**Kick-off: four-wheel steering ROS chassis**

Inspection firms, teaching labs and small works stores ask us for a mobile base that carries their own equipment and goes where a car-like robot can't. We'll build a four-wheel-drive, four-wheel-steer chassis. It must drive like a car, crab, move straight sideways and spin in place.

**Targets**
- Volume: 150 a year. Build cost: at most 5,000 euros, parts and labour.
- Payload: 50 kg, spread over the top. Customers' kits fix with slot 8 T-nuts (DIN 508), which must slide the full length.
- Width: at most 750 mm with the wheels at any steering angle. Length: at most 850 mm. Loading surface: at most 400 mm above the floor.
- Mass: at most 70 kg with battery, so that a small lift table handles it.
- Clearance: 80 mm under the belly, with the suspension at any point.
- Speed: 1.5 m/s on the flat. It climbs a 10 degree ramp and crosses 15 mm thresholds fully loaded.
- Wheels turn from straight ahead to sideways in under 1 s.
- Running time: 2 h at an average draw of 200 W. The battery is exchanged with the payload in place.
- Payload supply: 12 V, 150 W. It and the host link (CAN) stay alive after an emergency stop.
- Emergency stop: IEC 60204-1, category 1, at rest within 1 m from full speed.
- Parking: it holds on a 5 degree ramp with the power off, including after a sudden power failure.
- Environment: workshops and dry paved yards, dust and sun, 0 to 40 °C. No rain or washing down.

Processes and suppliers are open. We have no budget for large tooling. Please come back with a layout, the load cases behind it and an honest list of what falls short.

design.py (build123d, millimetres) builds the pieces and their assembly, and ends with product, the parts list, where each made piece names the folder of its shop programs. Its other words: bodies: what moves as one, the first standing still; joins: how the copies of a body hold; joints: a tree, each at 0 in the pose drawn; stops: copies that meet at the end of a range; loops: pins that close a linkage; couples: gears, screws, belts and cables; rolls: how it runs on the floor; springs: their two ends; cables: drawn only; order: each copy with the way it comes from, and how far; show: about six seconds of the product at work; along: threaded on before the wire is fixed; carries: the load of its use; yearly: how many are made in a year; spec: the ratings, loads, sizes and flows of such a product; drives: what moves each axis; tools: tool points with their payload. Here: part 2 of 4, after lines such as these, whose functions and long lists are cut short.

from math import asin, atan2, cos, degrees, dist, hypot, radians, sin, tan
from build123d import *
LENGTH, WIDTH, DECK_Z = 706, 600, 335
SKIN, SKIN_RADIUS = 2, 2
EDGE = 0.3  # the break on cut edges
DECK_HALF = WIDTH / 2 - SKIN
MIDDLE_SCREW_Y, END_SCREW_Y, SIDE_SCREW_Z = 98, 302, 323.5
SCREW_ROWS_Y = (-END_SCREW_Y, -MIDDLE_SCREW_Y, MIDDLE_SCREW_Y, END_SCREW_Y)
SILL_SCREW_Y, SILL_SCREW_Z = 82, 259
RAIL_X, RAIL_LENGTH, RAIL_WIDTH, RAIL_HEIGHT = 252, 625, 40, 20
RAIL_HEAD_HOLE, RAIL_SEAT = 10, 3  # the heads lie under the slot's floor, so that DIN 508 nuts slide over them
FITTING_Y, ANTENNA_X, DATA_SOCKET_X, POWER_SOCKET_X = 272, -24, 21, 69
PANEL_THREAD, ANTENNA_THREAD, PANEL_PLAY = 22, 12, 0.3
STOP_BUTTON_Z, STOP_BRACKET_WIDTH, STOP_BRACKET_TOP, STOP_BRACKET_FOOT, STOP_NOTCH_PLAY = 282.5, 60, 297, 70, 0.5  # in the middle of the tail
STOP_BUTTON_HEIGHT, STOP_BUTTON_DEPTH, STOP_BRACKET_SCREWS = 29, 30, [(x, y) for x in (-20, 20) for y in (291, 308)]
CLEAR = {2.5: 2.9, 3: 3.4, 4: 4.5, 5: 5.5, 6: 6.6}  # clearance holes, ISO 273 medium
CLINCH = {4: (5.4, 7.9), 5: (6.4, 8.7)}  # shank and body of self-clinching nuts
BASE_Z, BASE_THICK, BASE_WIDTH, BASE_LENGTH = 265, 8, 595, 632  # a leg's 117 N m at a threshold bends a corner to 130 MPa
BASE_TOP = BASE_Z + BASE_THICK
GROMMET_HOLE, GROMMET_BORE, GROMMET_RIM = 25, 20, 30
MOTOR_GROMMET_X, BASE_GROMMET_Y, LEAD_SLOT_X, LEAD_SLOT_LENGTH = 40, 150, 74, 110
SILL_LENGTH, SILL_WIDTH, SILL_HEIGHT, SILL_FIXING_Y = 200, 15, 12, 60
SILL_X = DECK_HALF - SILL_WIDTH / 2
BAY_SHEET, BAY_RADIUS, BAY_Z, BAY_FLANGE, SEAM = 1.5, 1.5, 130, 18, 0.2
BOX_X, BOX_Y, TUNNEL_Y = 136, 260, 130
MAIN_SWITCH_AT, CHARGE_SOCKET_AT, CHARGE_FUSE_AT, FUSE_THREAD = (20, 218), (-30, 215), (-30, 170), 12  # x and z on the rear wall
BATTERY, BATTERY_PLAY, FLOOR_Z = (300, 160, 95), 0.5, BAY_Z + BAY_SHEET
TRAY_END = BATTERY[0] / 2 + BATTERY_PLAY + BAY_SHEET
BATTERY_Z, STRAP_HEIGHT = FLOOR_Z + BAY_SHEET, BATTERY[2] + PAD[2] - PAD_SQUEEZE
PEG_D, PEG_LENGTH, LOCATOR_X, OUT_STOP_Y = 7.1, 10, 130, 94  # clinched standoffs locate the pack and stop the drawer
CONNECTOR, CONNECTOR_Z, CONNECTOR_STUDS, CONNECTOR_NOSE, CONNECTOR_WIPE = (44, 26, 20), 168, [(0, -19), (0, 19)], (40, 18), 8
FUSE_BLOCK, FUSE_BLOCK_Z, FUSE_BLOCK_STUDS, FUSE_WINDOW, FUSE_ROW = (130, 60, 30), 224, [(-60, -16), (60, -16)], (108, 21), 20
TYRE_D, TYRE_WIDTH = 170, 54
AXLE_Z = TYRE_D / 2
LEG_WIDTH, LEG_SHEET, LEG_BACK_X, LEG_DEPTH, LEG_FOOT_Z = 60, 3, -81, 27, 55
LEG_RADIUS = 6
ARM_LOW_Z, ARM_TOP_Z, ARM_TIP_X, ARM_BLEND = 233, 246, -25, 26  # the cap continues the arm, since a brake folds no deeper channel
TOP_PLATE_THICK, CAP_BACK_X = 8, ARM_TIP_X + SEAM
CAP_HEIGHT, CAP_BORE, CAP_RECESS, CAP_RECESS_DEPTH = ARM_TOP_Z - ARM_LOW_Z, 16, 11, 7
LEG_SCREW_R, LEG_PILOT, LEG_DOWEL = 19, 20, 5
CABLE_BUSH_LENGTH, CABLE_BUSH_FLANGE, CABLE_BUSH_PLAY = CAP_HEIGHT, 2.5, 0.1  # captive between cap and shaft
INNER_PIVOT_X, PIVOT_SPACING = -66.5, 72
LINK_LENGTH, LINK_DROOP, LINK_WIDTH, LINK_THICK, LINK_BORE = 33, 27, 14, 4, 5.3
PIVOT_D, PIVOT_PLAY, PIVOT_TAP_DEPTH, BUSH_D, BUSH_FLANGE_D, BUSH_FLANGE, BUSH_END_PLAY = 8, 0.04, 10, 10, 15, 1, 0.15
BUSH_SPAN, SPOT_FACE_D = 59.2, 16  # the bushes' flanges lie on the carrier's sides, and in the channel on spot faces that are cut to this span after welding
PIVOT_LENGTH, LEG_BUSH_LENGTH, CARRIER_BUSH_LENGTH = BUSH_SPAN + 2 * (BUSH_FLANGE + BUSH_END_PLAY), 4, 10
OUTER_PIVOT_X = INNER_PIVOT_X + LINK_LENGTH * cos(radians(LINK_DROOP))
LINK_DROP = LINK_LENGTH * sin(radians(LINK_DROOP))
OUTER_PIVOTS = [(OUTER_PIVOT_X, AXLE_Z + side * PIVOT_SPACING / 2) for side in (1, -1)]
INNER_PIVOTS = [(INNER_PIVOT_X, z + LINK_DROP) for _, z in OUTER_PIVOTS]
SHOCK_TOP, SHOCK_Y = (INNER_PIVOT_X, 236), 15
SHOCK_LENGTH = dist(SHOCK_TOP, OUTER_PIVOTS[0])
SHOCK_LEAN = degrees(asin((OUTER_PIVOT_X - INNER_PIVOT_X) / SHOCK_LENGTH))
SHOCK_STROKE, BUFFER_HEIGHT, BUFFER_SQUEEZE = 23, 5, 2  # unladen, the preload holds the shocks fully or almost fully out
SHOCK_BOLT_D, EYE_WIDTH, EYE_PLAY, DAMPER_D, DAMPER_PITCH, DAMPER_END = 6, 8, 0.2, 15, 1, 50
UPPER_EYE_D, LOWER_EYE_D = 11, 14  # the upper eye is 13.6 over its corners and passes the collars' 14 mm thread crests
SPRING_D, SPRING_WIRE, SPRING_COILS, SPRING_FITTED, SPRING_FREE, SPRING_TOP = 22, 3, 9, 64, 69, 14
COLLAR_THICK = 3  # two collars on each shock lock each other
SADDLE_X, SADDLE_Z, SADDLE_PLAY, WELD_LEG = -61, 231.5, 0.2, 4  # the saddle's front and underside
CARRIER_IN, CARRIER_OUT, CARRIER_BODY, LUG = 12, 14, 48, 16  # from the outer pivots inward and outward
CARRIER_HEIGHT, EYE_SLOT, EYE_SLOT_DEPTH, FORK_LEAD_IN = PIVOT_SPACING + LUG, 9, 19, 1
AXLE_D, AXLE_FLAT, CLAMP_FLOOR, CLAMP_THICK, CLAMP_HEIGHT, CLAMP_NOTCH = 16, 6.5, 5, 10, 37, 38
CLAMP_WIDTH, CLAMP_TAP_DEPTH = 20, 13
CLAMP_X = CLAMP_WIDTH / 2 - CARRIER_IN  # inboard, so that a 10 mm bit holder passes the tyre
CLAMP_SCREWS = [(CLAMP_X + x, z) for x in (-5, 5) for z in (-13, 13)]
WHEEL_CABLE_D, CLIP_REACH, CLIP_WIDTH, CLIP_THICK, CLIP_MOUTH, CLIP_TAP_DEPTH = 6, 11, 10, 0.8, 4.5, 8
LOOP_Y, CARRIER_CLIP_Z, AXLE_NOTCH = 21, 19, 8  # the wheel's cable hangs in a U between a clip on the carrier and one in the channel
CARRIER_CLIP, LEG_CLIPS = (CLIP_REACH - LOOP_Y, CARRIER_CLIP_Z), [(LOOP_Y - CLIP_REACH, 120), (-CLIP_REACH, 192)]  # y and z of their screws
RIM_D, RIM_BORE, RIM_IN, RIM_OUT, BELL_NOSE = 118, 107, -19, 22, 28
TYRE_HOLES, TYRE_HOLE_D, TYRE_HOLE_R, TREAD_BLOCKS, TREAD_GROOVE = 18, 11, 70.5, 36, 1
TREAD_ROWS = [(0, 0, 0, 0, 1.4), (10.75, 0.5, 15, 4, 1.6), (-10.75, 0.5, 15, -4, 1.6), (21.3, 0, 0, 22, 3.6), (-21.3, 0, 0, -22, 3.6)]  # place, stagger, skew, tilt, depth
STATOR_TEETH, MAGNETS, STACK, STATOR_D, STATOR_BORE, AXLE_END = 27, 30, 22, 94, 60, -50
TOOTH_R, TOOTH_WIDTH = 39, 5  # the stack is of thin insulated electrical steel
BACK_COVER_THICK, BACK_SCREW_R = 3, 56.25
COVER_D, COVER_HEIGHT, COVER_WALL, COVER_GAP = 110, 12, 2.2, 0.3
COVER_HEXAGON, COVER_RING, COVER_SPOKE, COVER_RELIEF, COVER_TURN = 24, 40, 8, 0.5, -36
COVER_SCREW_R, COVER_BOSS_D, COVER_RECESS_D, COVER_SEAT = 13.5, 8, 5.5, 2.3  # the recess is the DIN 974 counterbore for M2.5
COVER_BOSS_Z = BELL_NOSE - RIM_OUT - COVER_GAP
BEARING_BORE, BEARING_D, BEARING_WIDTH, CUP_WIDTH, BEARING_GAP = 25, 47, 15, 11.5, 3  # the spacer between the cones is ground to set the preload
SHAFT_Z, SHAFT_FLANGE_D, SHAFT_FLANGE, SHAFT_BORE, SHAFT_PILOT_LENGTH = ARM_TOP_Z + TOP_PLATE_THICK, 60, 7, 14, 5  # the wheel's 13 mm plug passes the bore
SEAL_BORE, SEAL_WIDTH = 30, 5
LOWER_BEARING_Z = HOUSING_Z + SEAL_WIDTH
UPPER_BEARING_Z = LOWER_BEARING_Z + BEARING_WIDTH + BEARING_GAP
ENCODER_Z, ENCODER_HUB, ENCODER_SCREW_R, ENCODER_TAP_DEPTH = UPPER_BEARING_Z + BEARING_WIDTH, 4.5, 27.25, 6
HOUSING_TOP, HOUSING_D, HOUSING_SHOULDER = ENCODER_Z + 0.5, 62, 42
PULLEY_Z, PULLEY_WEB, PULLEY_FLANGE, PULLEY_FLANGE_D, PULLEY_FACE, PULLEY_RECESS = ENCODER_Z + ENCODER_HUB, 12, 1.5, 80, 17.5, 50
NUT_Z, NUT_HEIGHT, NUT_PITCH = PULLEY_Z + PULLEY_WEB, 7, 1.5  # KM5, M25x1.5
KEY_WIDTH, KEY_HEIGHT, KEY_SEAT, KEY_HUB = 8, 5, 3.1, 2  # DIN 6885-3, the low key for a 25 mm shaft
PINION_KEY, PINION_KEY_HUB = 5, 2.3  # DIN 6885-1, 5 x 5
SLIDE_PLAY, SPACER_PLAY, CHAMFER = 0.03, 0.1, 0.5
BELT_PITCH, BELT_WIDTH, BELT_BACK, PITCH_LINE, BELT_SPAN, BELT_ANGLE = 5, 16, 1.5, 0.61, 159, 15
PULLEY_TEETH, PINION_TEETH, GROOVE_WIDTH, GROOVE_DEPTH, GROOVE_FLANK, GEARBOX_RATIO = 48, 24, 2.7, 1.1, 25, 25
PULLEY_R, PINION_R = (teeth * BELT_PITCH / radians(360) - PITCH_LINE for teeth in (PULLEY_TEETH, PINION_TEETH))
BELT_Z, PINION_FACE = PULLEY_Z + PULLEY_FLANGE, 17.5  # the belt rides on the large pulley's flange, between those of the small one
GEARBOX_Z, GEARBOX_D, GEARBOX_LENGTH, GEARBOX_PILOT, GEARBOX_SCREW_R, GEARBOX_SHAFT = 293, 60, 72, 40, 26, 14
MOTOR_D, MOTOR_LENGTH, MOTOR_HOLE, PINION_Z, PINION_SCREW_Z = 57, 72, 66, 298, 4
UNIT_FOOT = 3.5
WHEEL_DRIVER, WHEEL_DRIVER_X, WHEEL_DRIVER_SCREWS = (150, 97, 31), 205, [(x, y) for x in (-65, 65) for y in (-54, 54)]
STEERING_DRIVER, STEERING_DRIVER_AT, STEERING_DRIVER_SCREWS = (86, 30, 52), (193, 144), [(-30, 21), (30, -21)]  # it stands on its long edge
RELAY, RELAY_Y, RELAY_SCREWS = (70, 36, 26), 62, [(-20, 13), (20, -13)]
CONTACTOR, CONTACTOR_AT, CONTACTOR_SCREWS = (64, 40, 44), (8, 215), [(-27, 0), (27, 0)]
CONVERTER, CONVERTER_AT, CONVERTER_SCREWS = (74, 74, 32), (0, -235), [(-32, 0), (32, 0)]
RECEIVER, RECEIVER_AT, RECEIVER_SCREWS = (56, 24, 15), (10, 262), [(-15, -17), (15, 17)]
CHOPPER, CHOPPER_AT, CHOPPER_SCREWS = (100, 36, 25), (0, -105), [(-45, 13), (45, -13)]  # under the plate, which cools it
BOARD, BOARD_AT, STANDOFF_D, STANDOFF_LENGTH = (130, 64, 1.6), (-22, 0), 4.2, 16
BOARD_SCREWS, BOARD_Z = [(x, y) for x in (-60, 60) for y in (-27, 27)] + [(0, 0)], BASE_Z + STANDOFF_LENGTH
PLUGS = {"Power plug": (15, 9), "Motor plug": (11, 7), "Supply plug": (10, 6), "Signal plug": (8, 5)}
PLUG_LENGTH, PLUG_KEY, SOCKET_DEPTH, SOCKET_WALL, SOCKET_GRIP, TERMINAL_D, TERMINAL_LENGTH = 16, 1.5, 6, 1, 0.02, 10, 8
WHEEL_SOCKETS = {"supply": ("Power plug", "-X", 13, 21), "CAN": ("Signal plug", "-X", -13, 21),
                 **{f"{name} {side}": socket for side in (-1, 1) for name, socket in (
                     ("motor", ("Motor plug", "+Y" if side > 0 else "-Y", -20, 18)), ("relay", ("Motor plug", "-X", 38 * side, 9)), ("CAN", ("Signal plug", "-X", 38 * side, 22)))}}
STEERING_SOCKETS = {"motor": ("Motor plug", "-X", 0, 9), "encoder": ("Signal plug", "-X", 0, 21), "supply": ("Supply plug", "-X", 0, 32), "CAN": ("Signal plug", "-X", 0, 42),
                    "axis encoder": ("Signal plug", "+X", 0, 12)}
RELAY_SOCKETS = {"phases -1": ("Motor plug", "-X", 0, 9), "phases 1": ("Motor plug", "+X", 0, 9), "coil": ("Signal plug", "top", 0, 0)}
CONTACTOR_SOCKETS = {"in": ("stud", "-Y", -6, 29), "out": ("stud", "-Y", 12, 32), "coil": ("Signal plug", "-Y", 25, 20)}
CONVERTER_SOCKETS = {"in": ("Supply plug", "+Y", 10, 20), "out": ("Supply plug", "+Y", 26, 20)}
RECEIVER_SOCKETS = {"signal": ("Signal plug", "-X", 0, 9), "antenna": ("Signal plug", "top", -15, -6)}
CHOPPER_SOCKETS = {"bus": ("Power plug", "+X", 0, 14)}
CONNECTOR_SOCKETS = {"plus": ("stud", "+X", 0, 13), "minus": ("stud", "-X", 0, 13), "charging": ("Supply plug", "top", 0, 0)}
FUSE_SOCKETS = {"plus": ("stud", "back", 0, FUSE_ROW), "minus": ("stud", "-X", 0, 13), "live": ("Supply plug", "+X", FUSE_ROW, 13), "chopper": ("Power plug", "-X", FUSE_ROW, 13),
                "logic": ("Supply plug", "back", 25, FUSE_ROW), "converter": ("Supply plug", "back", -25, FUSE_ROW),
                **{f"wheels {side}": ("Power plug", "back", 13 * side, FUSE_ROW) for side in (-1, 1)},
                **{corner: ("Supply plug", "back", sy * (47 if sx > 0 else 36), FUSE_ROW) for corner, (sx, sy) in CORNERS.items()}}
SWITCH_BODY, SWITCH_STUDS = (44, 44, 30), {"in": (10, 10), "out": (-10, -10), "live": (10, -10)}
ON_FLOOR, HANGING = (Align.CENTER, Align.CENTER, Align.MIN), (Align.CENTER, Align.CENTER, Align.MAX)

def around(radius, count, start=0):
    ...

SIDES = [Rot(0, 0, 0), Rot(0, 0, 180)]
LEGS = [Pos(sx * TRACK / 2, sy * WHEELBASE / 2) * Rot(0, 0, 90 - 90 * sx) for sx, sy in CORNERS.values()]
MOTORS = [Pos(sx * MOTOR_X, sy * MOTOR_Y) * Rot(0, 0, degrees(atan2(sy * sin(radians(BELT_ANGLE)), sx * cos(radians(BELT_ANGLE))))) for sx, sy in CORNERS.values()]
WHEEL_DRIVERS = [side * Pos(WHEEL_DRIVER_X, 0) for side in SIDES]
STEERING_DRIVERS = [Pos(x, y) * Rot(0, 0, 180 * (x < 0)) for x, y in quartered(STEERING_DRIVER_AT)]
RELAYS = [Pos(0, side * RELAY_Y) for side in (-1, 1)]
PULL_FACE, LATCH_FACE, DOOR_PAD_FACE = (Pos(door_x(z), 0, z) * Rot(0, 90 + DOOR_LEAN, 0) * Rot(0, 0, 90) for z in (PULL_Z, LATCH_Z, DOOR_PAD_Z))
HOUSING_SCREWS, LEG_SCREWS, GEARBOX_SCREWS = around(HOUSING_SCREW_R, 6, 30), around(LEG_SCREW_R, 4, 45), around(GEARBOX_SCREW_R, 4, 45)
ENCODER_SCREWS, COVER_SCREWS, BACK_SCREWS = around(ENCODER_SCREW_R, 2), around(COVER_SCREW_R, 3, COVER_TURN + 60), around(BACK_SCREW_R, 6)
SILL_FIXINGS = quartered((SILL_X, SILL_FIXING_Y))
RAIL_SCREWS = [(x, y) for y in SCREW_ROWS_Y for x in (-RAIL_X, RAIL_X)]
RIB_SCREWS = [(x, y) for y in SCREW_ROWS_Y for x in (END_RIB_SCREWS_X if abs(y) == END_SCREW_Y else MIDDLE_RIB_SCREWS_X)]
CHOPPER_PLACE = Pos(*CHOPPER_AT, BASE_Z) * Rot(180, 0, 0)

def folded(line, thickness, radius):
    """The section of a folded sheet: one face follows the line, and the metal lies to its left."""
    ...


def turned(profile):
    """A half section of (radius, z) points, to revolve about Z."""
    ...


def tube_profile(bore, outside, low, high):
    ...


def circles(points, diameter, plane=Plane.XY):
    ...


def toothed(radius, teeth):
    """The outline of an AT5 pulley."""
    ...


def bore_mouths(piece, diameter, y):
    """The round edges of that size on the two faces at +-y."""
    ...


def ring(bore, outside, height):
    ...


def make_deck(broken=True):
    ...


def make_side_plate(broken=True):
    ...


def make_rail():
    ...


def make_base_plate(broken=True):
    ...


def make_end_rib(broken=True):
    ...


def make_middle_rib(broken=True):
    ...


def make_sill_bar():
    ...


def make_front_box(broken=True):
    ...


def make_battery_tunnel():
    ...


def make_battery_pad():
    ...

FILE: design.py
# ================================================================ Leg and suspension
def make_leg_channel(machined=True):
    half, edge = LEG_WIDTH / 2, LEG_BACK_X + LEG_DEPTH
    with BuildPart() as channel:
        extrude(folded([(ARM_TIP_X, half), (LEG_BACK_X, half), (LEG_BACK_X, -half), (ARM_TIP_X, -half)], LEG_SHEET, LEG_RADIUS), ARM_TOP_Z, dir=(0, 0, 1))
        with BuildSketch(Plane.XZ) as side:
            Polygon((LEG_BACK_X, LEG_FOOT_Z), (edge, LEG_FOOT_Z), (edge, ARM_LOW_Z), (ARM_TIP_X, ARM_LOW_Z), (ARM_TIP_X, ARM_TOP_Z), (LEG_BACK_X, ARM_TOP_Z), align=None)
            fillet(side.vertices().sort_by_distance((edge, ARM_LOW_Z))[0], ARM_BLEND)
            fillet(side.vertices().sort_by_distance((edge, LEG_FOOT_Z))[0], 5)
            with Locations(*INNER_PIVOTS):
                Circle(BUSH_D / 2, mode=Mode.SUBTRACT)
            with Locations(SHOCK_TOP):
                Circle(SHOCK_BOLT_D / 2, mode=Mode.SUBTRACT)
        extrude(amount=half, both=True, mode=Mode.INTERSECT)
        if machined:
            for sign in (1, -1):
                extrude(circles(INNER_PIVOTS, SPOT_FACE_D, Plane.XZ.offset(sign * BUSH_SPAN / 2)), sign * LEG_SHEET, mode=Mode.SUBTRACT)
            chamfer(bore_mouths(channel, BUSH_D, BUSH_SPAN / 2) + bore_mouths(channel, SHOCK_BOLT_D, half), EDGE)
    return channel.part


def make_leg_top_plate():
    with BuildPart() as plate:
        with BuildSketch() as outline:
            Rectangle(-LEG_BACK_X, LEG_WIDTH, align=(Align.MAX, Align.CENTER))
            fillet(outline.vertices().group_by(Axis.X)[0], LEG_SHEET + LEG_RADIUS)
            Circle(LEG_WIDTH / 2)
        extrude(amount=TOP_PLATE_THICK)
        for points, diameter in (([(0, 0)], LEG_PILOT), (LEG_SCREWS, CLEAR[6]), ([(LEG_SCREW_R, 0)], LEG_DOWEL + 0.1)):
            extrude(circles(points, diameter), TOP_PLATE_THICK, mode=Mode.SUBTRACT)
    return plate.part


def make_leg_cap():
    with BuildPart() as cap:
        with BuildSketch():
            Circle(LEG_WIDTH / 2)
            Rectangle(LEG_WIDTH, LEG_WIDTH, align=(Align.MAX, Align.CENTER), mode=Mode.SUBTRACT)
            Rectangle(-CAP_BACK_X, LEG_WIDTH, align=(Align.MAX, Align.CENTER))
            Circle(CAP_BORE / 2, mode=Mode.SUBTRACT)
        extrude(amount=CAP_HEIGHT)
        extrude(circles(LEG_SCREWS, CLEAR[6]), CAP_HEIGHT, mode=Mode.SUBTRACT)
        extrude(circles(LEG_SCREWS, CAP_RECESS), CAP_RECESS_DEPTH, mode=Mode.SUBTRACT)
    return cap.part


def cable_bush_outside():
    body, flange, top = (CAP_BORE - CABLE_BUSH_PLAY) / 2, LEG_PILOT / 2 - 0.25, CABLE_BUSH_LENGTH + CABLE_BUSH_FLANGE
    return [(body - EDGE, 0), (body, EDGE), (body, CABLE_BUSH_LENGTH), (flange, CABLE_BUSH_LENGTH), (flange, top)]


def make_cable_bush():
    bore = SHAFT_BORE / 2
    with BuildPart() as bush:
        revolve(turned([(bore, EDGE), (bore + EDGE, 0), *cable_bush_outside(), (bore, CABLE_BUSH_LENGTH + CABLE_BUSH_FLANGE)]), Axis.Z)
    return bush.part


def make_link():
    with BuildPart() as link:
        with BuildSketch():
            SlotCenterToCenter(LINK_LENGTH, LINK_WIDTH)
            with Locations(*around(LINK_LENGTH / 2, 2)):
                Circle(LINK_BORE / 2, mode=Mode.SUBTRACT)
        extrude(amount=LINK_THICK)
    return link.part


def make_pivot_pin():
    with BuildPart() as piece:
        Cylinder((PIVOT_D - PIVOT_PLAY) / 2, PIVOT_LENGTH)
        chamfer(piece.edges().filter_by(GeomType.CIRCLE), EDGE)
        for end in (Plane.XY, -Plane.XY):
            extrude(circles([(0, 0)], 5, end.offset(PIVOT_LENGTH / 2)), -PIVOT_TAP_DEPTH, mode=Mode.SUBTRACT)
    return piece.part


def flanged_bush(length):
    """ISO 3547-1 sizes. Its flange stands on Z = 0."""
    bore, body, flange, tip = PIVOT_D / 2 + 0.02, BUSH_D / 2, BUSH_FLANGE_D / 2, BUSH_FLANGE - length
    with BuildPart() as bush:
        revolve(turned([(bore, tip), (body - EDGE, tip), (body, tip + CHAMFER), (body, 0), (flange, 0), (flange, BUSH_FLANGE), (bore + EDGE, BUSH_FLANGE), (bore, BUSH_FLANGE - EDGE)]), Axis.Z)
    return bush.part


def make_shock_saddle():
    """Lies in the channel's upper corner. Its two seats hold the shocks' eyes in line with the bolt, and apart."""
    back, half, top = LEG_BACK_X + LEG_SHEET, LEG_WIDTH / 2 - LEG_SHEET - SADDLE_PLAY, ARM_TOP_Z - SADDLE_PLAY
    with BuildPart() as saddle:
        with BuildSketch(Plane.XY.offset(SADDLE_Z)) as outline:
            Polygon((back + SADDLE_PLAY, -half), (SADDLE_X, -half), (SADDLE_X, half), (back + SADDLE_PLAY, half), align=None)
            fillet(outline.vertices().group_by(Axis.X)[0], LEG_RADIUS)
        extrude(amount=top - SADDLE_Z)
        chamfer(saddle.edges().group_by(Axis.Z)[-1].filter_by(lambda e: e.center().X < SADDLE_X - 1), WELD_LEG)  # room for the weld
        for y in (-SHOCK_Y, SHOCK_Y):
            with BuildSketch(Plane.XZ.offset(y)):
                with Locations((SHOCK_TOP[0] + UPPER_EYE_D, SHOCK_TOP[1])):
                    SlotCenterToCenter(2 * UPPER_EYE_D, UPPER_EYE_D + 2 * EYE_PLAY)
            extrude(amount=EYE_WIDTH / 2 + EYE_PLAY, both=True, mode=Mode.SUBTRACT)
        extrude(circles([SHOCK_TOP], SHOCK_BOLT_D + 2 * SADDLE_PLAY, Plane.XZ), LEG_WIDTH, both=True, mode=Mode.SUBTRACT)
        chamfer(bore_mouths(saddle, SHOCK_BOLT_D + 2 * SADDLE_PLAY, half), EDGE)
    return saddle.part


def make_axle_carrier():
    """The axle lies along X, and the outer pivots on X = 0."""
    with BuildPart() as carrier:
        with Locations((-CARRIER_IN, 0, 0)):
            Box(CARRIER_IN + CARRIER_OUT, BUSH_SPAN, CARRIER_BODY, align=(Align.MIN, Align.CENTER, Align.CENTER))
        Box(LUG, BUSH_SPAN, CARRIER_HEIGHT)
        extrude(circles([(0, 0)], AXLE_D, Plane.YZ), LEG_WIDTH, both=True, mode=Mode.SUBTRACT)
        extrude(circles(around(PIVOT_SPACING / 2, 2, 90), BUSH_D, Plane.XZ), LEG_WIDTH, both=True, mode=Mode.SUBTRACT)
        chamfer(bore_mouths(carrier, BUSH_D, BUSH_SPAN / 2), EDGE)
        extrude(circles([CARRIER_CLIP], 4, Plane.YZ.offset(-CARRIER_IN)), CLIP_TAP_DEPTH, mode=Mode.SUBTRACT)
        with Locations((0, CLAMP_FLOOR, 0)):  # notch for the clamp
            Box(LEG_WIDTH, LEG_WIDTH, CLAMP_NOTCH, align=(Align.CENTER, Align.MIN, Align.CENTER), mode=Mode.SUBTRACT)
        extrude(circles(CLAMP_SCREWS, 5, Plane.XZ.offset(-CLAMP_FLOOR)), CLAMP_TAP_DEPTH, mode=Mode.SUBTRACT)
        with BuildSketch(Plane.YZ):  # forks for the shocks
            with Locations(*[(y, CARRIER_HEIGHT / 2) for y in (-SHOCK_Y, SHOCK_Y)]):
                SlotOverall(2 * EYE_SLOT_DEPTH, EYE_SLOT, rotation=90)
                Polygon((-EYE_SLOT / 2, -FORK_LEAD_IN), (EYE_SLOT / 2, -FORK_LEAD_IN), (EYE_SLOT / 2 + FORK_LEAD_IN, 0), (-EYE_SLOT / 2 - FORK_LEAD_IN, 0), align=None)
        extrude(amount=LUG / 2, both=True, mode=Mode.SUBTRACT)
    return carrier.part


def make_axle_clamp():
    with BuildPart() as clamp:
        with Locations((CLAMP_X, 0, 0)):
            Box(CLAMP_WIDTH, CLAMP_THICK, CLAMP_HEIGHT)
        extrude(circles(CLAMP_SCREWS, CLEAR[5], Plane.XZ), CLAMP_THICK, both=True, mode=Mode.SUBTRACT)
    return clamp.part


def make_spring():
    return ring(SPRING_D - 2 * SPRING_WIRE, SPRING_D, SPRING_FITTED)


def make_preload_collar():
    with BuildPart() as collar:
        revolve(turned(tube_profile(DAMPER_D, SPRING_D, 0, COLLAR_THICK)), Axis.Z)
        chamfer(collar.edges().group_by(Axis.Z)[-1].sort_by(SortBy.RADIUS)[-1], EDGE)
    return collar.part


# The damper hangs along -Z from its upper eye.
def make_damper_body():
    r = DAMPER_D / 2
    with BuildPart() as body:
        revolve(turned([(0, -4), (3.5, -4), (3.5, -7), (r - 0.5, -7), (r, -7.5), (r, -DAMPER_END), (2.52, -DAMPER_END), (2.52, 4 - DAMPER_END), (6, 4 - DAMPER_END), (6, -16), (0, -16)]), Axis.Z)
        Cylinder(UPPER_EYE_D / 2, EYE_WIDTH, rotation=(90, 0, 0))
        Cylinder(SHOCK_BOLT_D / 2, EYE_WIDTH, rotation=(90, 0, 0), mode=Mode.SUBTRACT)
        chamfer(bore_mouths(body, SHOCK_BOLT_D, EYE_WIDTH / 2), EDGE)
    return body.part


def make_damper_rod():
    piston, seat, eye = 4 - DAMPER_END, -SPRING_TOP - SPRING_FITTED - 3, -SHOCK_LENGTH
    with BuildPart() as rod:
        revolve(turned([(0, piston + 4), (5.97, piston + 4), (5.97, piston), (2.5, piston), (2.5, seat), (7.5, seat), (7.5, seat - 3), (5.5, seat - 5),
                        (5.5, eye + 13), (3.5, eye + 10.5), (3.5, eye + 5), (0, eye + 5)]), Axis.Z)
        with Locations((0, 0, eye)):
            Cylinder(LOWER_EYE_D / 2, EYE_WIDTH, rotation=(90, 0, 0))
            Cylinder(PIVOT_D / 2, EYE_WIDTH, rotation=(90, 0, 0), mode=Mode.SUBTRACT)
        chamfer(bore_mouths(rod, PIVOT_D, EYE_WIDTH / 2), EDGE)
    return rod.part


def make_spring_cup():
    """The spring's lower seat. Its rim ends the bump travel once the buffer in it is squeezed."""
    seat, rim, guide = -SPRING_TOP - SPRING_FITTED, -DAMPER_END - SHOCK_STROKE, SPRING_D / 2 - SPRING_WIRE - 0.3
    floor = rim + BUFFER_SQUEEZE - BUFFER_HEIGHT
    with BuildPart() as cup:
        revolve(turned([(2.5, seat - 3), (9, seat - 3), (SPRING_D / 2, seat - 1.5), (SPRING_D / 2, seat), (guide, seat), (guide, rim), (6, rim), (6, floor), (2.5, floor)]), Axis.Z)
        Box(SPRING_D, 4.4, 2 * SHOCK_LENGTH, align=(Align.MIN, Align.CENTER, Align.CENTER), mode=Mode.SUBTRACT)  # slot, to clip over the rod
    return cup.part


def make_bump_buffer():
    top = BUFFER_SQUEEZE - DAMPER_END - SHOCK_STROKE
    with BuildPart() as buffer:
        revolve(turned(tube_profile(5, 9.5, top - BUFFER_HEIGHT, top)), Axis.Z)
        Box(SPRING_D, 3.5, 2 * SHOCK_LENGTH, align=(Align.MIN, Align.CENTER, Align.CENTER), mode=Mode.SUBTRACT)  # slit, to clip over the rod
    return buffer.part


# ================================================================ Hub wheel: Z runs outward along the axle, +Y faces the axle's flat
def make_tyre():
    r, half, rim = TYRE_D / 2, TYRE_WIDTH / 2, RIM_D / 2
    with BuildPart() as tyre:
        with BuildSketch(Plane.XZ) as section:
            with BuildLine():
                Polyline((r - 2.5, -half), (rim + 2, -half), (rim + 2, RIM_IN), (rim, RIM_IN), (rim, RIM_OUT), (rim - 3, RIM_OUT), (rim - 3, half), (r - 2.5, half))
                ThreePointArc((r - 2.5, half), (r, 0), (r - 2.5, -half))
            make_face()
            fillet(section.vertices().group_by(Axis.X)[-1], 7)
        revolve(axis=Axis.Z)
        extrude(circles(around(TYRE_HOLE_R, TYRE_HOLES), TYRE_HOLE_D), half, both=True, mode=Mode.SUBTRACT)
        extrude(circles(around(TYRE_HOLE_R + 3.5, TYRE_HOLES, 180 / TYRE_HOLES), 3), half, both=True, mode=Mode.SUBTRACT)
        for z in (-16, -5.5, 5.5, 16):  # grooves round the tread
            revolve(turned(tube_profile(TYRE_D - 4, TYRE_D + 2, z - TREAD_GROOVE / 2, z + TREAD_GROOVE / 2)), Axis.Z, mode=Mode.SUBTRACT)
        with Locations(*[Rot(0, 0, (k + stagger) * 360 / TREAD_BLOCKS) * Pos(r - sunk, 0, z) * Rot(0, -tilt, 0) * Rot(skew, 0, 0)
                         for z, stagger, skew, tilt, sunk in TREAD_ROWS for k in range(TREAD_BLOCKS)]):  # cross grooves
            Box(6, TREAD_GROOVE, 11.2, align=(Align.MIN, Align.CENTER, Align.CENTER), mode=Mode.SUBTRACT)
    return tyre.part


def make_hub_bell():
    rim, bore = RIM_D / 2, RIM_BORE / 2
    with BuildPart() as bell:
        revolve(turned([(bore, RIM_IN), (rim, RIM_IN), (rim, RIM_OUT), (21, RIM_OUT), (18, BELL_NOSE), (0, BELL_NOSE), (0, 21), (12, 21), (12, 20), (14, 20), (14, 12), (18, 12),
                        (20, RIM_OUT - 3), (bore, RIM_OUT - 3)]), Axis.Z)
        extrude(circles(BACK_SCREWS, 3, Plane.XY.offset(RIM_IN)), 9, mode=Mode.SUBTRACT)
        extrude(circles(COVER_SCREWS, 2.5, Plane.XY.offset(BELL_NOSE)), -6.5, mode=Mode.SUBTRACT)
    return bell.part


def make_hub_back_cover():
    face, bore = RIM_IN - BACK_COVER_THICK, RIM_BORE / 2
    with BuildPart() as cover:
        revolve(turned([(9, face), (RIM_D / 2 + 2, face), (RIM_D / 2 + 2, RIM_IN), (bore, RIM_IN), (bore, RIM_IN + 2), (bore - 3, RIM_IN + 2), (bore - 3, RIM_IN), (22, RIM_IN), (21, -10.5),
                        (17.5, -10.5), (17.5, -20.5), (15, -20.5), (15, -21), (9, -21)]), Axis.Z)
        extrude(circles(BACK_SCREWS, CLEAR[3], Plane.XY.offset(face)), BACK_COVER_THICK, mode=Mode.SUBTRACT)
    return cover.part


def make_hub_axle():
    r, shoulder = (AXLE_D - SLIDE_PLAY) / 2, OUTER_PIVOT_X + CARRIER_OUT
    with BuildPart() as axle:
        revolve(turned([(4, AXLE_END), (r - CHAMFER, AXLE_END), (r, AXLE_END + CHAMFER), (r, shoulder), (8.5, shoulder), (8.5, -10.5), (10, -10.5), (10, 10), (8, 10), (8, 12), (6, 12), (6, 20),
                        (0, 20), (0, -4), (4, -4)]), Axis.Z)
        with Locations((0, AXLE_FLAT, AXLE_END)):
            Box(AXLE_D, AXLE_D, shoulder - AXLE_END, align=(Align.CENTER, Align.MIN, Align.MIN), mode=Mode.SUBTRACT)
        extrude(circles([(0, -7)], 5, Plane.YZ), AXLE_D, mode=Mode.SUBTRACT)  # the leads come out to the windings
        with Locations(Pos(0, 0, AXLE_END) * Rot(0, 0, 135)):  # the cable turns upward through this notch
            Box(AXLE_D, WHEEL_CABLE_D + 0.5, AXLE_NOTCH, align=(Align.MIN, Align.CENTER, Align.MIN), mode=Mode.SUBTRACT)
    return axle.part


def make_hub_stator():
    with BuildPart() as stator:
        with BuildSketch():
            Circle(STATOR_D / 2)
            Circle(STATOR_D / 2 - 2, mode=Mode.SUBTRACT)
            with PolarLocations(STATOR_D / 2, STATOR_TEETH, 180 / STATOR_TEETH):
                Rectangle(6, 2, mode=Mode.SUBTRACT)
            with PolarLocations(TOOTH_R, STATOR_TEETH):
                Rectangle(13, TOOTH_WIDTH)
            Circle(STATOR_BORE / 2 + 3.5)
            Circle(STATOR_BORE / 2, mode=Mode.SUBTRACT)
        extrude(amount=STACK / 2, both=True)
        with BuildSketch():  # spoked carrier
            Circle(STATOR_BORE / 2)
            with PolarLocations(21, 6):
                Circle(6.5, mode=Mode.SUBTRACT)
            Circle(10, mode=Mode.SUBTRACT)
        extrude(amount=3, both=True)
    return stator.part


def make_hub_windings():
    with BuildPart() as windings:
        with BuildSketch():  # the coils widen outward with their slots
            with PolarLocations(TOOTH_R, STATOR_TEETH):
                Polygon((-5, -3.7), (5, -4.8), (5, 4.8), (-5, 3.7), align=None)
        extrude(amount=STACK / 2 + 4, both=True)
        with PolarLocations(TOOTH_R, STATOR_TEETH):
            Box(10, TOOTH_WIDTH, STACK, mode=Mode.SUBTRACT)
        revolve(turned(tube_profile(64, 70, STACK / 2 + 1, STACK / 2 + 3)), Axis.Z)  # the links between the coils
    return windings.part


def make_hub_magnet_ring():
    with BuildPart() as magnets:
        with BuildSketch():
            Circle(RIM_BORE / 2)
            Circle(STATOR_D / 2 + 0.5, mode=Mode.SUBTRACT)
            with PolarLocations(STATOR_D / 2 + 1.5, MAGNETS):
                Rectangle(4, 0.8, mode=Mode.SUBTRACT)
        extrude(amount=STACK / 2 + 1, both=True)
    return magnets.part


def make_hub_sensor_board():
    with BuildPart() as board:
        revolve(turned(tube_profile(62, 90, -STACK / 2 - 5.6, -STACK / 2 - 4)), Axis.Z, 100)
    return board.part


def dome(inset=0.0):
    """The half section under the wheel cover's face, less an inset."""
    r, top = COVER_D / 2 - inset, COVER_HEIGHT - inset
    with BuildSketch(Plane.XZ) as section:
        with BuildLine():
            Polyline((COVER_HEXAGON - 4, top), (0, top), (0, 0), (r, 0), (r - 0.1, 4 - 0.6 * inset))
            TangentArc((COVER_HEXAGON - 4, top), (r - 0.1, 4 - 0.6 * inset), tangent=(1, 0))
        make_face()
    return section.sketch


def cover_room():
    """What the wheel cover leaves hollow underneath."""
    with BuildPart() as room:
        revolve(dome(COVER_WALL), Axis.Z)
        with Locations(*[(x, y, COVER_BOSS_Z) for x, y in COVER_SCREWS]):
            Cone(COVER_BOSS_D / 2, COVER_BOSS_D / 2 + 0.15, COVER_HEIGHT - COVER_BOSS_Z, align=ON_FLOOR, mode=Mode.SUBTRACT)
        fillet(room.edges().group_by(Axis.Z)[-1].sort_by(SortBy.RADIUS)[:len(COVER_SCREWS)], COVER_WALL / 4)
        extrude(circles(COVER_SCREWS, CLEAR[2.5]), COVER_BOSS_Z + COVER_SEAT)
    return room.part


def make_wheel_cover():
    with BuildPart() as panels:  # three sunk panels between the hexagon, the ring and the spokes
        with BuildSketch():
            Circle(COVER_RING)
            RegularPolygon(COVER_HEXAGON, 6, rotation=COVER_TURN, mode=Mode.SUBTRACT)
            with PolarLocations(COVER_RING / 2, 3, COVER_TURN):
                Rectangle(COVER_RING + 2, COVER_SPOKE, mode=Mode.SUBTRACT)
        extrude(amount=COVER_HEIGHT + 1)
        revolve(dome(COVER_RELIEF), Axis.Z, mode=Mode.SUBTRACT)
    with BuildPart() as cover:
        revolve(dome(), Axis.Z)
        add(panels.part, mode=Mode.SUBTRACT)
        add(cover_room(), mode=Mode.SUBTRACT)
        with Locations(*[(x, y, COVER_BOSS_Z + COVER_SEAT) for x, y in COVER_SCREWS]):
            Cone(COVER_RECESS_D / 2 - 0.1, COVER_RECESS_D / 2, COVER_HEIGHT - COVER_BOSS_Z - COVER_SEAT, align=ON_FLOOR, mode=Mode.SUBTRACT)
    return cover.part


# ================================================================ Bought steering parts. The gear motor hangs from its mounting face.
def make_gearbox_case():
    r, pilot = GEARBOX_D / 2, GEARBOX_PILOT / 2
    with BuildPart() as case:
        revolve(turned([(8.52, 3), (pilot - CHAMFER, 3), (pilot, 3 - CHAMFER), (pilot, 0), (r, 0), (r, -GEARBOX_LENGTH), (6, -GEARBOX_LENGTH), (6, -62), (25, -62), (25, -20), (8.52, -20)]), Axis.Z)
        extrude(circles(GEARBOX_SCREWS, 5), -10, mode=Mode.SUBTRACT)
    return case.part


def make_gearbox_output():
    r, shoulder, top = (GEARBOX_SHAFT - 0.02) / 2, PINION_Z - GEARBOX_Z, 35
    with BuildPart() as output:
        revolve(turned([(0, top), (r - CHAMFER, top), (r, top - CHAMFER), (r, shoulder), (8.5, shoulder), (8.5, -20.05), (22, -20.05), (22, -26), (0, -26)]), Axis.Z)
        extrude(circles(around(14.6, 3), 20, Plane.XY.offset(-26)), -35.5)  # the planets of both stages
        with Locations((0, 0, shoulder + 2)):  # key
            Box(r + 2, PINION_KEY, 25, align=(Align.MIN, Align.CENTER, Align.MIN))
    return output.part

def make_motor_case():
    r, top, end = MOTOR_D / 2, -GEARBOX_LENGTH, -GEARBOX_LENGTH - MOTOR_LENGTH
    with BuildPart() as case:
        revolve(turned([(4.02, top), (r, top), (r, end + 2), (r - 2, end), (0, end), (0, end + 2), (r - 3, end + 2), (r - 3, end + 14), (4.02, end + 14), (4.02, end + 20), (r - 3, end + 20),
                        (r - 3, top - 6), (4.02, top - 6)]), Axis.Z)
    return case.part


def make_motor_stator():
    with BuildPart() as stator:
        with BuildSketch(Plane.XY.offset(-GEARBOX_LENGTH - 11)):
            Circle(MOTOR_D / 2 - 3)
            Circle(13.5, mode=Mode.SUBTRACT)
            with PolarLocations(17, 12):
                Rectangle(9, 3.5, mode=Mode.SUBTRACT)
        extrude(amount=-36)
    return stator.part


def make_motor_rotor():
    top, end = -GEARBOX_LENGTH, -GEARBOX_LENGTH - MOTOR_LENGTH
    with BuildPart() as rotor:  # sun, magnets and encoder disc on one shaft
        revolve(turned([(0, -27), (4, -27), (4, top - 6.05), (6, top - 6.05), (6, top - 11), (13, top - 11), (13, top - 47), (6, top - 47), (6, end + 20.05), (4, end + 20.05), (4, end + 9),
                        (14, end + 9), (14, end + 7), (0, end + 7)]), Axis.Z)
    return rotor.part


def make_steering_pulley():
    with BuildPart() as pulley:
        Cylinder(PULLEY_FLANGE_D / 2, PULLEY_FLANGE, align=ON_FLOOR)
        extrude(Plane.XY.offset(PULLEY_FLANGE) * toothed(PULLEY_R, PULLEY_TEETH), PULLEY_FACE)
        bore, top = BEARING_BORE / 2, PULLEY_FLANGE + PULLEY_FACE
        revolve(turned([(0, 0), (bore + CHAMFER, 0), (bore, CHAMFER), (bore, PULLEY_WEB), (PULLEY_RECESS / 2, PULLEY_WEB), (PULLEY_RECESS / 2, top), (0, top)]), Axis.Z, mode=Mode.SUBTRACT)
        Box(bore + KEY_HUB, KEY_WIDTH, PULLEY_WEB, align=(Align.MIN, Align.CENTER, Align.MIN), mode=Mode.SUBTRACT)
    return pulley.part


def make_motor_pulley():
    low = BELT_Z - (PINION_FACE - BELT_WIDTH) / 2 - PINION_Z
    with BuildPart() as pulley:
        Cylinder(14, low, align=ON_FLOOR)
        extrude(Plane.XY.offset(low) * toothed(PINION_R, PINION_TEETH), PINION_FACE)
        with Locations((0, 0, low - 0.5), (0, 0, low + PINION_FACE + 0.5)):
            Cylinder(PINION_R + 3, 1)
        with BuildSketch():
            Circle(GEARBOX_SHAFT / 2)
            Rectangle(GEARBOX_SHAFT / 2 + PINION_KEY_HUB, PINION_KEY, align=(Align.MIN, Align.CENTER))
        extrude(amount=30, mode=Mode.SUBTRACT)
        extrude(circles([(0, PINION_SCREW_Z)], 4, Plane.XZ), 14, mode=Mode.SUBTRACT)
    return pulley.part


def make_belt():
    """From the motor's pulley along X to the steering pulley; its teeth are left off."""
    lean = asin((PULLEY_R - PINION_R) / BELT_SPAN)
    with BuildPart() as belt:
        with BuildSketch():
            for more, mode in ((BELT_BACK, Mode.ADD), (0, Mode.SUBTRACT)):
                small, large = PINION_R + more, PULLEY_R + more
                a, b = (-small * sin(lean), small * cos(lean)), (BELT_SPAN - large * sin(lean), large * cos(lean))
                with BuildLine():
                    Line(a, b)
                    ThreePointArc(b, (BELT_SPAN + large, 0), (b[0], -b[1]))
                    Line((b[0], -b[1]), (a[0], -a[1]))
                    ThreePointArc((a[0], -a[1]), (-small, 0), a)
                make_face(mode=mode)
        extrude(amount=BELT_WIDTH, dir=(0, 0, 1))
    return belt.part


def make_encoder_stator():
    with BuildPart() as stator:
        revolve(turned([(17, 0), (21.5, 0), (21.5, -1), (BEARING_D / 2 - 0.05, -1), (BEARING_D / 2 - 0.05, 0), (HOUSING_D / 2, 0), (HOUSING_D / 2, 1.6), (17, 1.6)]), Axis.Z)
        with Locations((0, 37, 0)):  # tab, with the socket underneath
            Box(14, 18, 1.6, align=ON_FLOOR)
            with Locations((0, 4, 0)):
                Box(12, 10, 7, align=HANGING)
        extrude(circles(ENCODER_SCREWS, CLEAR[2.5]), 1.6, mode=Mode.SUBTRACT)
    return stator.part


def make_encoder_rotor():
    with BuildPart() as rotor:
        revolve(turned([(BEARING_BORE / 2 + 0.02, 0), (15.5, 0), (15.5, 3), (23, 3), (23, 4), (15.5, 4), (15.5, ENCODER_HUB), (BEARING_BORE / 2 + 0.02, ENCODER_HUB)]), Axis.Z)
    return rotor.part


def make_locknut():
    with BuildPart() as nut:
        revolve(turned([(BEARING_BORE / 2, 0), (16, 0), (19, 1.7), (19, NUT_HEIGHT), (BEARING_BORE / 2, NUT_HEIGHT)]), Axis.Z)
        with PolarLocations(19, 4, 45):
            Box(4, 5, 3 * NUT_HEIGHT, mode=Mode.SUBTRACT)
    return nut.part


def make_key():
    with BuildPart() as key:
        Box(KEY_HEIGHT, KEY_WIDTH, PULLEY_WEB - 0.2, align=(Align.MIN, Align.CENTER, Align.MIN))
    return key.part


def make_lip_seal():
    r, big = SEAL_BORE / 2, BEARING_D / 2
    with BuildPart() as seal:
        revolve(turned([(r, 0), (big, 0), (big, SEAL_WIDTH), (big - 2, SEAL_WIDTH), (big - 2, 1.5), (r + 2, 1.5), (r + 2, 4), (r, 4)]), Axis.Z)
    return seal.part


def make_bearing_cup():
    """Its broad face stands on Z = 0."""
    with BuildPart() as cup:
        revolve(turned([(18.8, 0), (BEARING_D / 2, 0), (BEARING_D / 2, CUP_WIDTH), (22.1, CUP_WIDTH)]), Axis.Z)
    return cup.part


def make_bearing_cone():
    """With its rollers and cage."""
    r = BEARING_BORE / 2
    with BuildPart() as cone:
        revolve(turned([(r, 0), (15.3, 0), (15.3, 0.8), (19, 0.8), (22.5, 13), (16.7, 14), (16.7, BEARING_WIDTH), (r, BEARING_WIDTH)]), Axis.Z)
    return cone.part


def outer_ring(inner, outside, width):
    """A ball bearing's outer ring with its balls and seals."""
    r, land, big = inner / 2 + 0.05, outside / 2 - 3, outside / 2
    with BuildPart() as race:
        revolve(turned([(r, 0.3), (land, 0.3), (land, 0), (big, 0), (big, width), (land, width), (land, width - 0.3), (r, width - 0.3)]), Axis.Z)
    return race.part


# ================================================================ Electrics
def make_controller_board():
    with BuildPart() as board:
        with BuildSketch():
            RectangleRounded(*BOARD[:2], 3)
            with Locations(*BOARD_SCREWS):
                Circle(1.6, mode=Mode.SUBTRACT)
        extrude(amount=BOARD[2])
    return board.part


def plug_section(kind, more=0):
    """Two cut corners key it."""
    width, height = PLUGS[kind]
    with BuildSketch() as section:
        Rectangle(width + 2 * more, height + 2 * more)
        chamfer(section.vertices().group_by(Axis.Y)[-1], PLUG_KEY)
    return section.sketch


def make_plug(kind):
    with BuildPart() as plug:
        extrude(plug_section(kind), PLUG_LENGTH)
        chamfer(plug.edges().group_by(Axis.Z)[0], EDGE)
    return plug.part


def socket_place(size, socket):
    """On the unit, with Z pointing out of the socket."""
    (length, width, height), (_, face, a, b) = size, socket
    origin, across, out = {"-X": ((-length / 2, a, b), (0, -1, 0), (-1, 0, 0)), "+X": ((length / 2, a, b), (0, 1, 0), (1, 0, 0)),
                           "-Y": ((a, -width / 2, b), (1, 0, 0), (0, -1, 0)), "+Y": ((a, width / 2, b), (-1, 0, 0), (0, 1, 0)),
                           "top": ((a, b, height), (0, 1, 0), (0, 0, 1)), "back": ((a, b, 0), (0, 1, 0), (0, 0, -1))}[face]
    return Plane(origin, across, out).location


def unit(size, screws, sockets, ribs=0):
    """A cased unit on a foot plate, with room for its screws, its keyed sockets and studs, and cooling ribs or fuses on top."""
    length, width, height = size
    with BuildPart() as case:
        with BuildSketch():
            RectangleRounded(length, width, 3)
        extrude(amount=height)
        with BuildSketch():
            RectangleRounded(length, max(width, 2 * abs(screws[0][1]) + 10), 3)
        extrude(amount=UNIT_FOOT)
        if ribs:
            with Locations((0, 0, height)):
                with GridLocations((length - 30) / ribs, 0, ribs, 1):
                    Box((length - 30) / ribs - 3, width - 8, 3, align=HANGING, mode=Mode.SUBTRACT)
        with Locations(*[(x, y, UNIT_FOOT) for x, y in screws]):
            Box(11, 11, height, align=ON_FLOOR, mode=Mode.SUBTRACT)
        extrude(circles(screws, CLEAR[4]), UNIT_FOOT, mode=Mode.SUBTRACT)
        for socket in sockets.values():
            place = socket_place(size, socket)
            if socket[0] == "stud":
                extrude(place * circles([(0, 0)], TERMINAL_D), TERMINAL_LENGTH)
            else:
                extrude(place * plug_section(socket[0], SOCKET_WALL), SOCKET_DEPTH)
                extrude(place * plug_section(socket[0], -SOCKET_GRIP / 2), SOCKET_DEPTH, mode=Mode.SUBTRACT)
    return case.part


def make_battery_connector():
    """The pack slides onto its nose as the drawer goes home."""
    case = unit(CONNECTOR, CONNECTOR_STUDS, CONNECTOR_SOCKETS)
    with BuildPart() as connector:
        add(case)
        with BuildSketch():
            RectangleRounded(*CONNECTOR_NOSE, 3)
        extrude(amount=BATTERY[0] / 2 - TRAY_END - BAY_SHEET - CONNECTOR_WIPE)
        chamfer(connector.edges().group_by(Axis.Z)[0], 2)
    return connector.part


def make_battery():
    with BuildPart() as pack:
        Box(*BATTERY, align=ON_FLOOR)
        fillet(pack.edges(), 4)
        with BuildSketch(Plane.YZ.offset(BATTERY[0] / 2)):  # its socket, with the power and charging contacts
            with Locations((0, CONNECTOR_Z - BATTERY_Z)):
                RectangleRounded(*[size + 0.6 for size in CONNECTOR_NOSE], 3)
        extrude(amount=-CONNECTOR_WIPE - 1, mode=Mode.SUBTRACT)
    return pack.part


def fitting(above, thread, depth):
    """A panel fitting: its profile above the panel, a threaded neck and its contacts below."""
    with BuildPart() as piece:
        revolve(turned([(0, -depth), (thread / 2 - 2, -depth), (thread / 2 - 2, -10), (thread / 2, -10), (thread / 2, 0), *above]), Axis.Z)
    return piece.part


def make_antenna_base():
    return fitting([(9.5, 0), (9.5, 1.5), (7.5, 2.5), (6, 2.5), (6, 17), (4.5, 17), (4.5, 10), (0, 10)], ANTENNA_THREAD, 14)


def make_capped_socket():
    return fitting([(17.5, 0), (17.5, 3.5), (16.5, 4.5), (12, 4.5), (12, 14), (10, 14), (10, 6), (0, 6)], PANEL_THREAD, 18)


def make_socket_cap():
    with BuildPart() as cap:
        revolve(turned([(12, 4.5), (14, 4.5), (14, 17), (13, 18), (2.5, 18), (2.5, 19.5), (4, 19.5), (4, 21.5), (0, 21.5), (0, 15), (12, 15)]), Axis.Z)
        with Locations((0, 0, 7)):
            with PolarLocations(14, 8):
                Box(2, 3, 10, align=ON_FLOOR)
    return cap.part


def make_power_socket():
    return fitting([(14.5, 0), (14.5, 3.5), (12, 3.5), (12, 11.5), (14.5, 11.5), (14.5, 15.5), (13.5, 16.5), (0, 16.5)], PANEL_THREAD, 18)


def make_stop_button():
    return fitting([(14.5, 0), (14.5, 8), (10, 8), (10, 17), (20, 17), (20, 23), (16, 27), (0, STOP_BUTTON_HEIGHT)], PANEL_THREAD, STOP_BUTTON_DEPTH)


def make_charging_fuse():
    return fitting([(8, 0), (8, 3), (6.5, 3), (6.5, 11), (5.5, 12), (0, 12)], FUSE_THREAD, 34)


def make_main_switch():
    """Its neck comes through the wall from inside."""
    with BuildPart() as switch:
        with Locations((0, 0, -BAY_SHEET)):
            Box(*SWITCH_BODY, align=HANGING)
            Cylinder(PANEL_THREAD / 2, 10, align=ON_FLOOR)
            Box(18, 6, 24, align=ON_FLOOR)
        extrude(circles(SWITCH_STUDS.values(), TERMINAL_D, Plane.XY.offset(-BAY_SHEET - SWITCH_BODY[2])), -TERMINAL_LENGTH)
    return switch.part


def cable_clip(bore, mouth=0):
    """A P-clip, or with a mouth a snap-in clip: its screw on the Z axis, its loop toward -X."""
    r = bore / 2
    with BuildPart() as clip:
        with BuildSketch(Plane.XZ):
            with Locations((-CLIP_REACH, 0)):
                Rectangle(CLIP_REACH + CLIP_WIDTH / 2, 2 * CLIP_THICK, align=(Align.MIN, Align.MIN))
            with Locations((-CLIP_REACH, r + CLIP_THICK)):
                Circle(r + CLIP_THICK)
                Circle(r, mode=Mode.SUBTRACT)
                if mouth:
                    Rectangle(mouth, bore, align=(Align.CENTER, Align.MIN), mode=Mode.SUBTRACT)
        extrude(amount=CLIP_WIDTH / 2, both=True)
        Cylinder(CLEAR[4] / 2, 2 * CLIP_THICK, align=ON_FLOOR, mode=Mode.SUBTRACT)
    return clip.part


def make_slot_grommet():
    with BuildPart() as piece:
        for width, low, high, mode in ((GROMMET_RIM, -2, 0, Mode.ADD), (GROMMET_HOLE, 0, BASE_THICK, Mode.ADD), (GROMMET_RIM, BASE_THICK, BASE_THICK + 2, Mode.ADD), (GROMMET_BORE, -2, BASE_THICK + 2, Mode.SUBTRACT)):
            with BuildSketch(Plane.XY.offset(low)):
                SlotCenterToCenter(LEAD_SLOT_LENGTH - GROMMET_BORE, width, rotation=90)
            extrude(amount=high - low, mode=mode)
    return piece.part


def grommet(panel, bore=GROMMET_BORE):
    r, hole, rim = bore / 2, GROMMET_HOLE / 2, GROMMET_RIM / 2
    with BuildPart() as piece:
        revolve(turned([(r, -2), (rim - 1, -2), (rim, -1), (rim, 0), (hole, 0), (hole, panel), (rim, panel), (rim, panel + 1), (rim - 1, panel + 2), (r, panel + 2)]), Axis.Z)
    return piece.part


# ================================================================ Fasteners
def cap_screw(d, length):
    head, key = {2.5: (4.5, 2), 4: (7, 3), 5: (8.5, 4), 6: (10, 5)}[d]
    with BuildPart() as screw:
        revolve(turned([(0, -length), (0.38 * d, -length), (d / 2, 0.12 * d - length), (d / 2, 0), (head / 2, 0), (head / 2, 0.9 * d), (head / 2 - 0.08 * d, d), (0, d)]), Axis.Z)
        with BuildSketch(Plane.XY.offset(d)):
            RegularPolygon(key / 2, 6, major_radius=False)
        extrude(amount=-d / 2, mode=Mode.SUBTRACT)
    return screw.part


def button_screw(d, length):
    head, key = {2.5: (4.7, 1.5), 3: (5.7, 2), 4: (7.6, 2.5), 5: (9.5, 3)}[d]
    height = 0.55 * d
    with BuildPart() as screw:
        with BuildSketch(Plane.XZ):
            with BuildLine():
                Polyline((0.22 * head, height), (0, height), (0, -length), (0.38 * d, -length), (d / 2, 0.12 * d - length), (d / 2, 0), (head / 2, 0), (head / 2, 0.15 * height))
                RadiusArc((0.22 * head, height), (head / 2, 0.15 * height), 0.55 * head)
            make_face()
        revolve(axis=Axis.Z)
        with BuildSketch(Plane.XY.offset(height)):
            RegularPolygon(key / 2, 6, major_radius=False)
        extrude(amount=-0.6 * height, mode=Mode.SUBTRACT)
    return screw.part


def shoulder_bolt(length):
    """ISO 7379, shoulder 6, thread M5."""
    r = (SHOCK_BOLT_D - PIVOT_PLAY) / 2
    with BuildPart() as bolt:
        revolve(turned([(0, -length - 9.5), (2, -length - 9.5), (2.5, -length - 9), (2.5, -length), (r - EDGE, -length), (r, CHAMFER - length), (r, 0), (5, 0), (5, 4), (4.5, 4.5), (0, 4.5)]), Axis.Z)
        with BuildSketch(Plane.XY.offset(4.5)):
            RegularPolygon(1.5, 6, major_radius=False)
        extrude(amount=-2.5, mode=Mode.SUBTRACT)
    return bolt.part


def hex_nut(thread, across_flats, height, collar=0.0):
    with BuildPart() as nut:
        with BuildSketch():
            RegularPolygon(across_flats / 2, 6, major_radius=False)
        extrude(amount=height)
        Cylinder(across_flats / 2 - 0.3, height + collar, align=ON_FLOOR)
        Cylinder(thread / 2, height + collar, align=ON_FLOOR, mode=Mode.SUBTRACT)
    return nut.part


def clinch_nut(d):
    shank, body = CLINCH[d]
    with BuildPart() as nut:
        revolve(turned([(d / 2, -0.9), (shank / 2, -0.9), (shank / 2, 0), (body / 2, 0), (body / 2, 2), (d / 2, 2)]), Axis.Z)
    return nut.part


def stud(d, length):
    with BuildPart() as piece:
        Cylinder(d / 2, length, align=ON_FLOOR)
        chamfer(piece.edges().group_by(Axis.Z)[-1], 0.12 * d)
    return piece.part


def pin(d, length, align=ON_FLOOR):
    with BuildPart() as piece:
        Cylinder(d / 2, length, align=align)
        chamfer(piece.edges().filter_by(GeomType.CIRCLE), 0.1 * d)
    return piece.part


# ================================================================ Assembly
UNDER = Rot(180, 0, 0)
TO_FRONT, TO_REAR, OUTWARD = Rot(90, 0, 0), Rot(-90, 0, 0), Rot(0, 90, 0)
HUBS = [leg * Pos(0, 0, AXLE_Z) * OUTWARD for leg in LEGS]
CARRIERS = [leg * Pos(OUTER_PIVOT_X, 0, AXLE_Z) for leg in LEGS]
SHOCKS = [leg * Pos(SHOCK_TOP[0], y, SHOCK_TOP[1]) * Rot(0, -SHOCK_LEAN, 0) for leg in LEGS for y in (-SHOCK_Y, SHOCK_Y)]
LINKS = [leg * Pos((x + OUTER_PIVOT_X) / 2, 0, z - LINK_DROP / 2) * Rot(0, LINK_DROOP, 0) * face * Pos(0, 0, PIVOT_LENGTH / 2)
         for leg in LEGS for x, z in INNER_PIVOTS for face in (TO_FRONT, TO_REAR)]
LEG_PIVOTS, CARRIER_PIVOTS = ([leg * Pos(x, 0, z) * face for leg in LEGS for x, z in pivots for face in (TO_FRONT, TO_REAR)] for pivots in (INNER_PIVOTS, OUTER_PIVOTS))  # both ends of each
SHOCK_PIVOTS = [Pos((leg * Pos(SHOCK_TOP[0], 0, SHOCK_TOP[1])).position) * TO_FRONT for leg in LEGS]  # every bolt has its head to the front
LEG_CLIP_PLACES = [leg * Plane((LEG_BACK_X + LEG_SHEET, y, z), (0, -1, 0), (1, 0, 0)).location for leg in LEGS for y, z in LEG_CLIPS]
CARRIER_CLIP_PLACES = [carrier * Plane((-CARRIER_IN, *CARRIER_CLIP), (0, 1, 0), (-1, 0, 0)).location for carrier in CARRIERS]
BEARINGS = [leg * place for leg in LEGS for place in (Pos(0, 0, LOWER_BEARING_Z + BEARING_WIDTH) * UNDER, Pos(0, 0, UPPER_BEARING_Z))]
GEAR_MOTORS = [motor * Pos(0, 0, GEARBOX_Z) for motor in MOTORS]
RIBS = [Pos(0, y, BASE_TOP) * Rot(0, 0, 0 if y > 0 else 180) for y in SCREW_ROWS_Y]
ANTENNA, DATA_SOCKET, POWER_SOCKET = (Pos(x, FITTING_Y, DECK_Z) for x in (ANTENNA_X, DATA_SOCKET_X, POWER_SOCKET_X))
MAIN_SWITCH, CHARGE_SOCKET, CHARGE_FUSE = (Pos(x, BOX_Y, z) * TO_REAR for x, z in (MAIN_SWITCH_AT, CHARGE_SOCKET_AT, CHARGE_FUSE_AT))
STOP_BUTTON = Pos(0, LENGTH / 2, STOP_BUTTON_Z) * TO_REAR
PANEL, ON_BASE, LATCHES = Plane.YZ.offset(TRAY_END + BAY_SHEET).location, Pos(0, 0, BASE_TOP), [side * LATCH_FACE for side in SIDES]
UNITS = {  # each copy: its place, size and sockets
    **{f"Wheel driver-{k}": (ON_BASE * place, WHEEL_DRIVER, WHEEL_SOCKETS) for k, place in enumerate(WHEEL_DRIVERS, 1)},
    **{f"Steering driver-{k}": (ON_BASE * place, STEERING_DRIVER, STEERING_SOCKETS) for k, place in enumerate(STEERING_DRIVERS, 1)},
    **{f"Brake relay-{k}": (ON_BASE * place, RELAY, RELAY_SOCKETS) for k, place in enumerate(RELAYS, 1)},
    "Contactor-1": (ON_BASE * Pos(*CONTACTOR_AT), CONTACTOR, CONTACTOR_SOCKETS), "Payload converter-1": (ON_BASE * Pos(*CONVERTER_AT), CONVERTER, CONVERTER_SOCKETS),
    "Radio receiver-1": (ON_BASE * Pos(*RECEIVER_AT), RECEIVER, RECEIVER_SOCKETS), "Brake chopper-1": (CHOPPER_PLACE, CHOPPER, CHOPPER_SOCKETS),
    "Fuse block-1": (PANEL * Pos(0, FUSE_BLOCK_Z), FUSE_BLOCK, FUSE_SOCKETS), "Battery connector-1": (PANEL * Pos(0, CONNECTOR_Z), CONNECTOR, CONNECTOR_SOCKETS)}
PLUGGED = {kind: [(copy, place * socket_place(size, socket)) for copy, (place, size, sockets) in UNITS.items() for socket in sockets.values() if socket[0] == kind] for kind in PLUGS}


def each(shape, places, z=0, points=((0, 0),), turn=Location()):
    """Copies of a shape at each place, at the points of a pattern and at height z there."""
    return [place * Pos(x, y, z) * turn * shape for place in places for x, y in points]


if __name__ == "__main__":
    HERE = [Location()]
    m4x6, m4x8, m4x16, m4x18, m5x10, m5x12 = button_screw(4, 6), button_screw(4, 8), button_screw(4, 16), cap_screw(4, 18), button_screw(5, 10), cap_screw(5, 12)
    clinch_4, clinch_5, lock_nut, lock_nut_4, nut_12 = clinch_nut(4), clinch_nut(5), hex_nut(5, 8, 4.7, 1.5), hex_nut(4, 7, 3.2, 1.8), hex_nut(12, 16, 3)
    pad, peg = make_battery_pad(), ring(4, PEG_D, PEG_LENGTH)
    capped_socket, socket_cap, panel_nut = make_capped_socket(), make_socket_cap(), hex_nut(PANEL_THREAD, 27, 5)
    assembly = Compound(children=[
        Pos(0, 0, BASE_Z) * make_base_plate(),  # Base plate-1
        *each(make_end_rib(), RIBS[::3]),  # End rib
        *each(make_middle_rib(), RIBS[1:3]),  # Middle rib
        *each(clinch_4, HERE, BASE_TOP + SKIN, RIB_SCREWS),  # Rib nut
        *each(m4x16, HERE, BASE_Z, RIB_SCREWS, UNDER),  # Rib screw
        *each(clinch_5, HERE, DECK_Z - 2 * SKIN, RAIL_SCREWS, UNDER),  # Rail nut
        *each(make_sill_bar(), SIDES, BASE_Z - SILL_HEIGHT / 2, [(SILL_X, 0)]),  # Sill bar
        *each(m4x18, HERE, BASE_TOP, SILL_FIXINGS),  # Sill screw
        Location() * make_deck(),  # Deck-1
        *each(clinch_4, SIDES, SIDE_SCREW_Z, [(DECK_HALF - SKIN, y) for y in SCREW_ROWS_Y], Rot(0, -90, 0)),  # Deck nut
        *each(make_rail(), SIDES, DECK_Z, [(RAIL_X, 0)]),  # Rail
        *each(m5x10, HERE, DECK_Z + RAIL_SEAT, RAIL_SCREWS),  # Rail screw
        *each(make_side_plate(), SIDES, 0, [(DECK_HALF, 0)]),  # Side plate
        *each(m4x8, SIDES, SIDE_SCREW_Z, [(WIDTH / 2, y) for y in SCREW_ROWS_Y], OUTWARD),  # Upper side screw
        *each(m4x8, SIDES, SILL_SCREW_Z, [(WIDTH / 2, -SILL_SCREW_Y), (WIDTH / 2, SILL_SCREW_Y)], OUTWARD),  # Lower side screw
        ANTENNA * make_antenna_base(),  # Antenna base-1
        ANTENNA * Pos(0, 0, -SKIN) * UNDER * nut_12,  # Antenna nut-1
        DATA_SOCKET * capped_socket,  # Data socket-1
        DATA_SOCKET * socket_cap,  # Data socket cap-1
        POWER_SOCKET * make_power_socket(),  # Power socket-1
        POWER_SOCKET * Pos(0, 0, 3.5) * ring(24, 28, 8),  # Power socket ring-1
        *each(panel_nut, [DATA_SOCKET, POWER_SOCKET], -SKIN, turn=UNDER),  # Panel nut

        Location() * make_battery_tunnel(),  # Battery tunnel-1
        SIDES[1] * make_front_box(),  # Front box-1
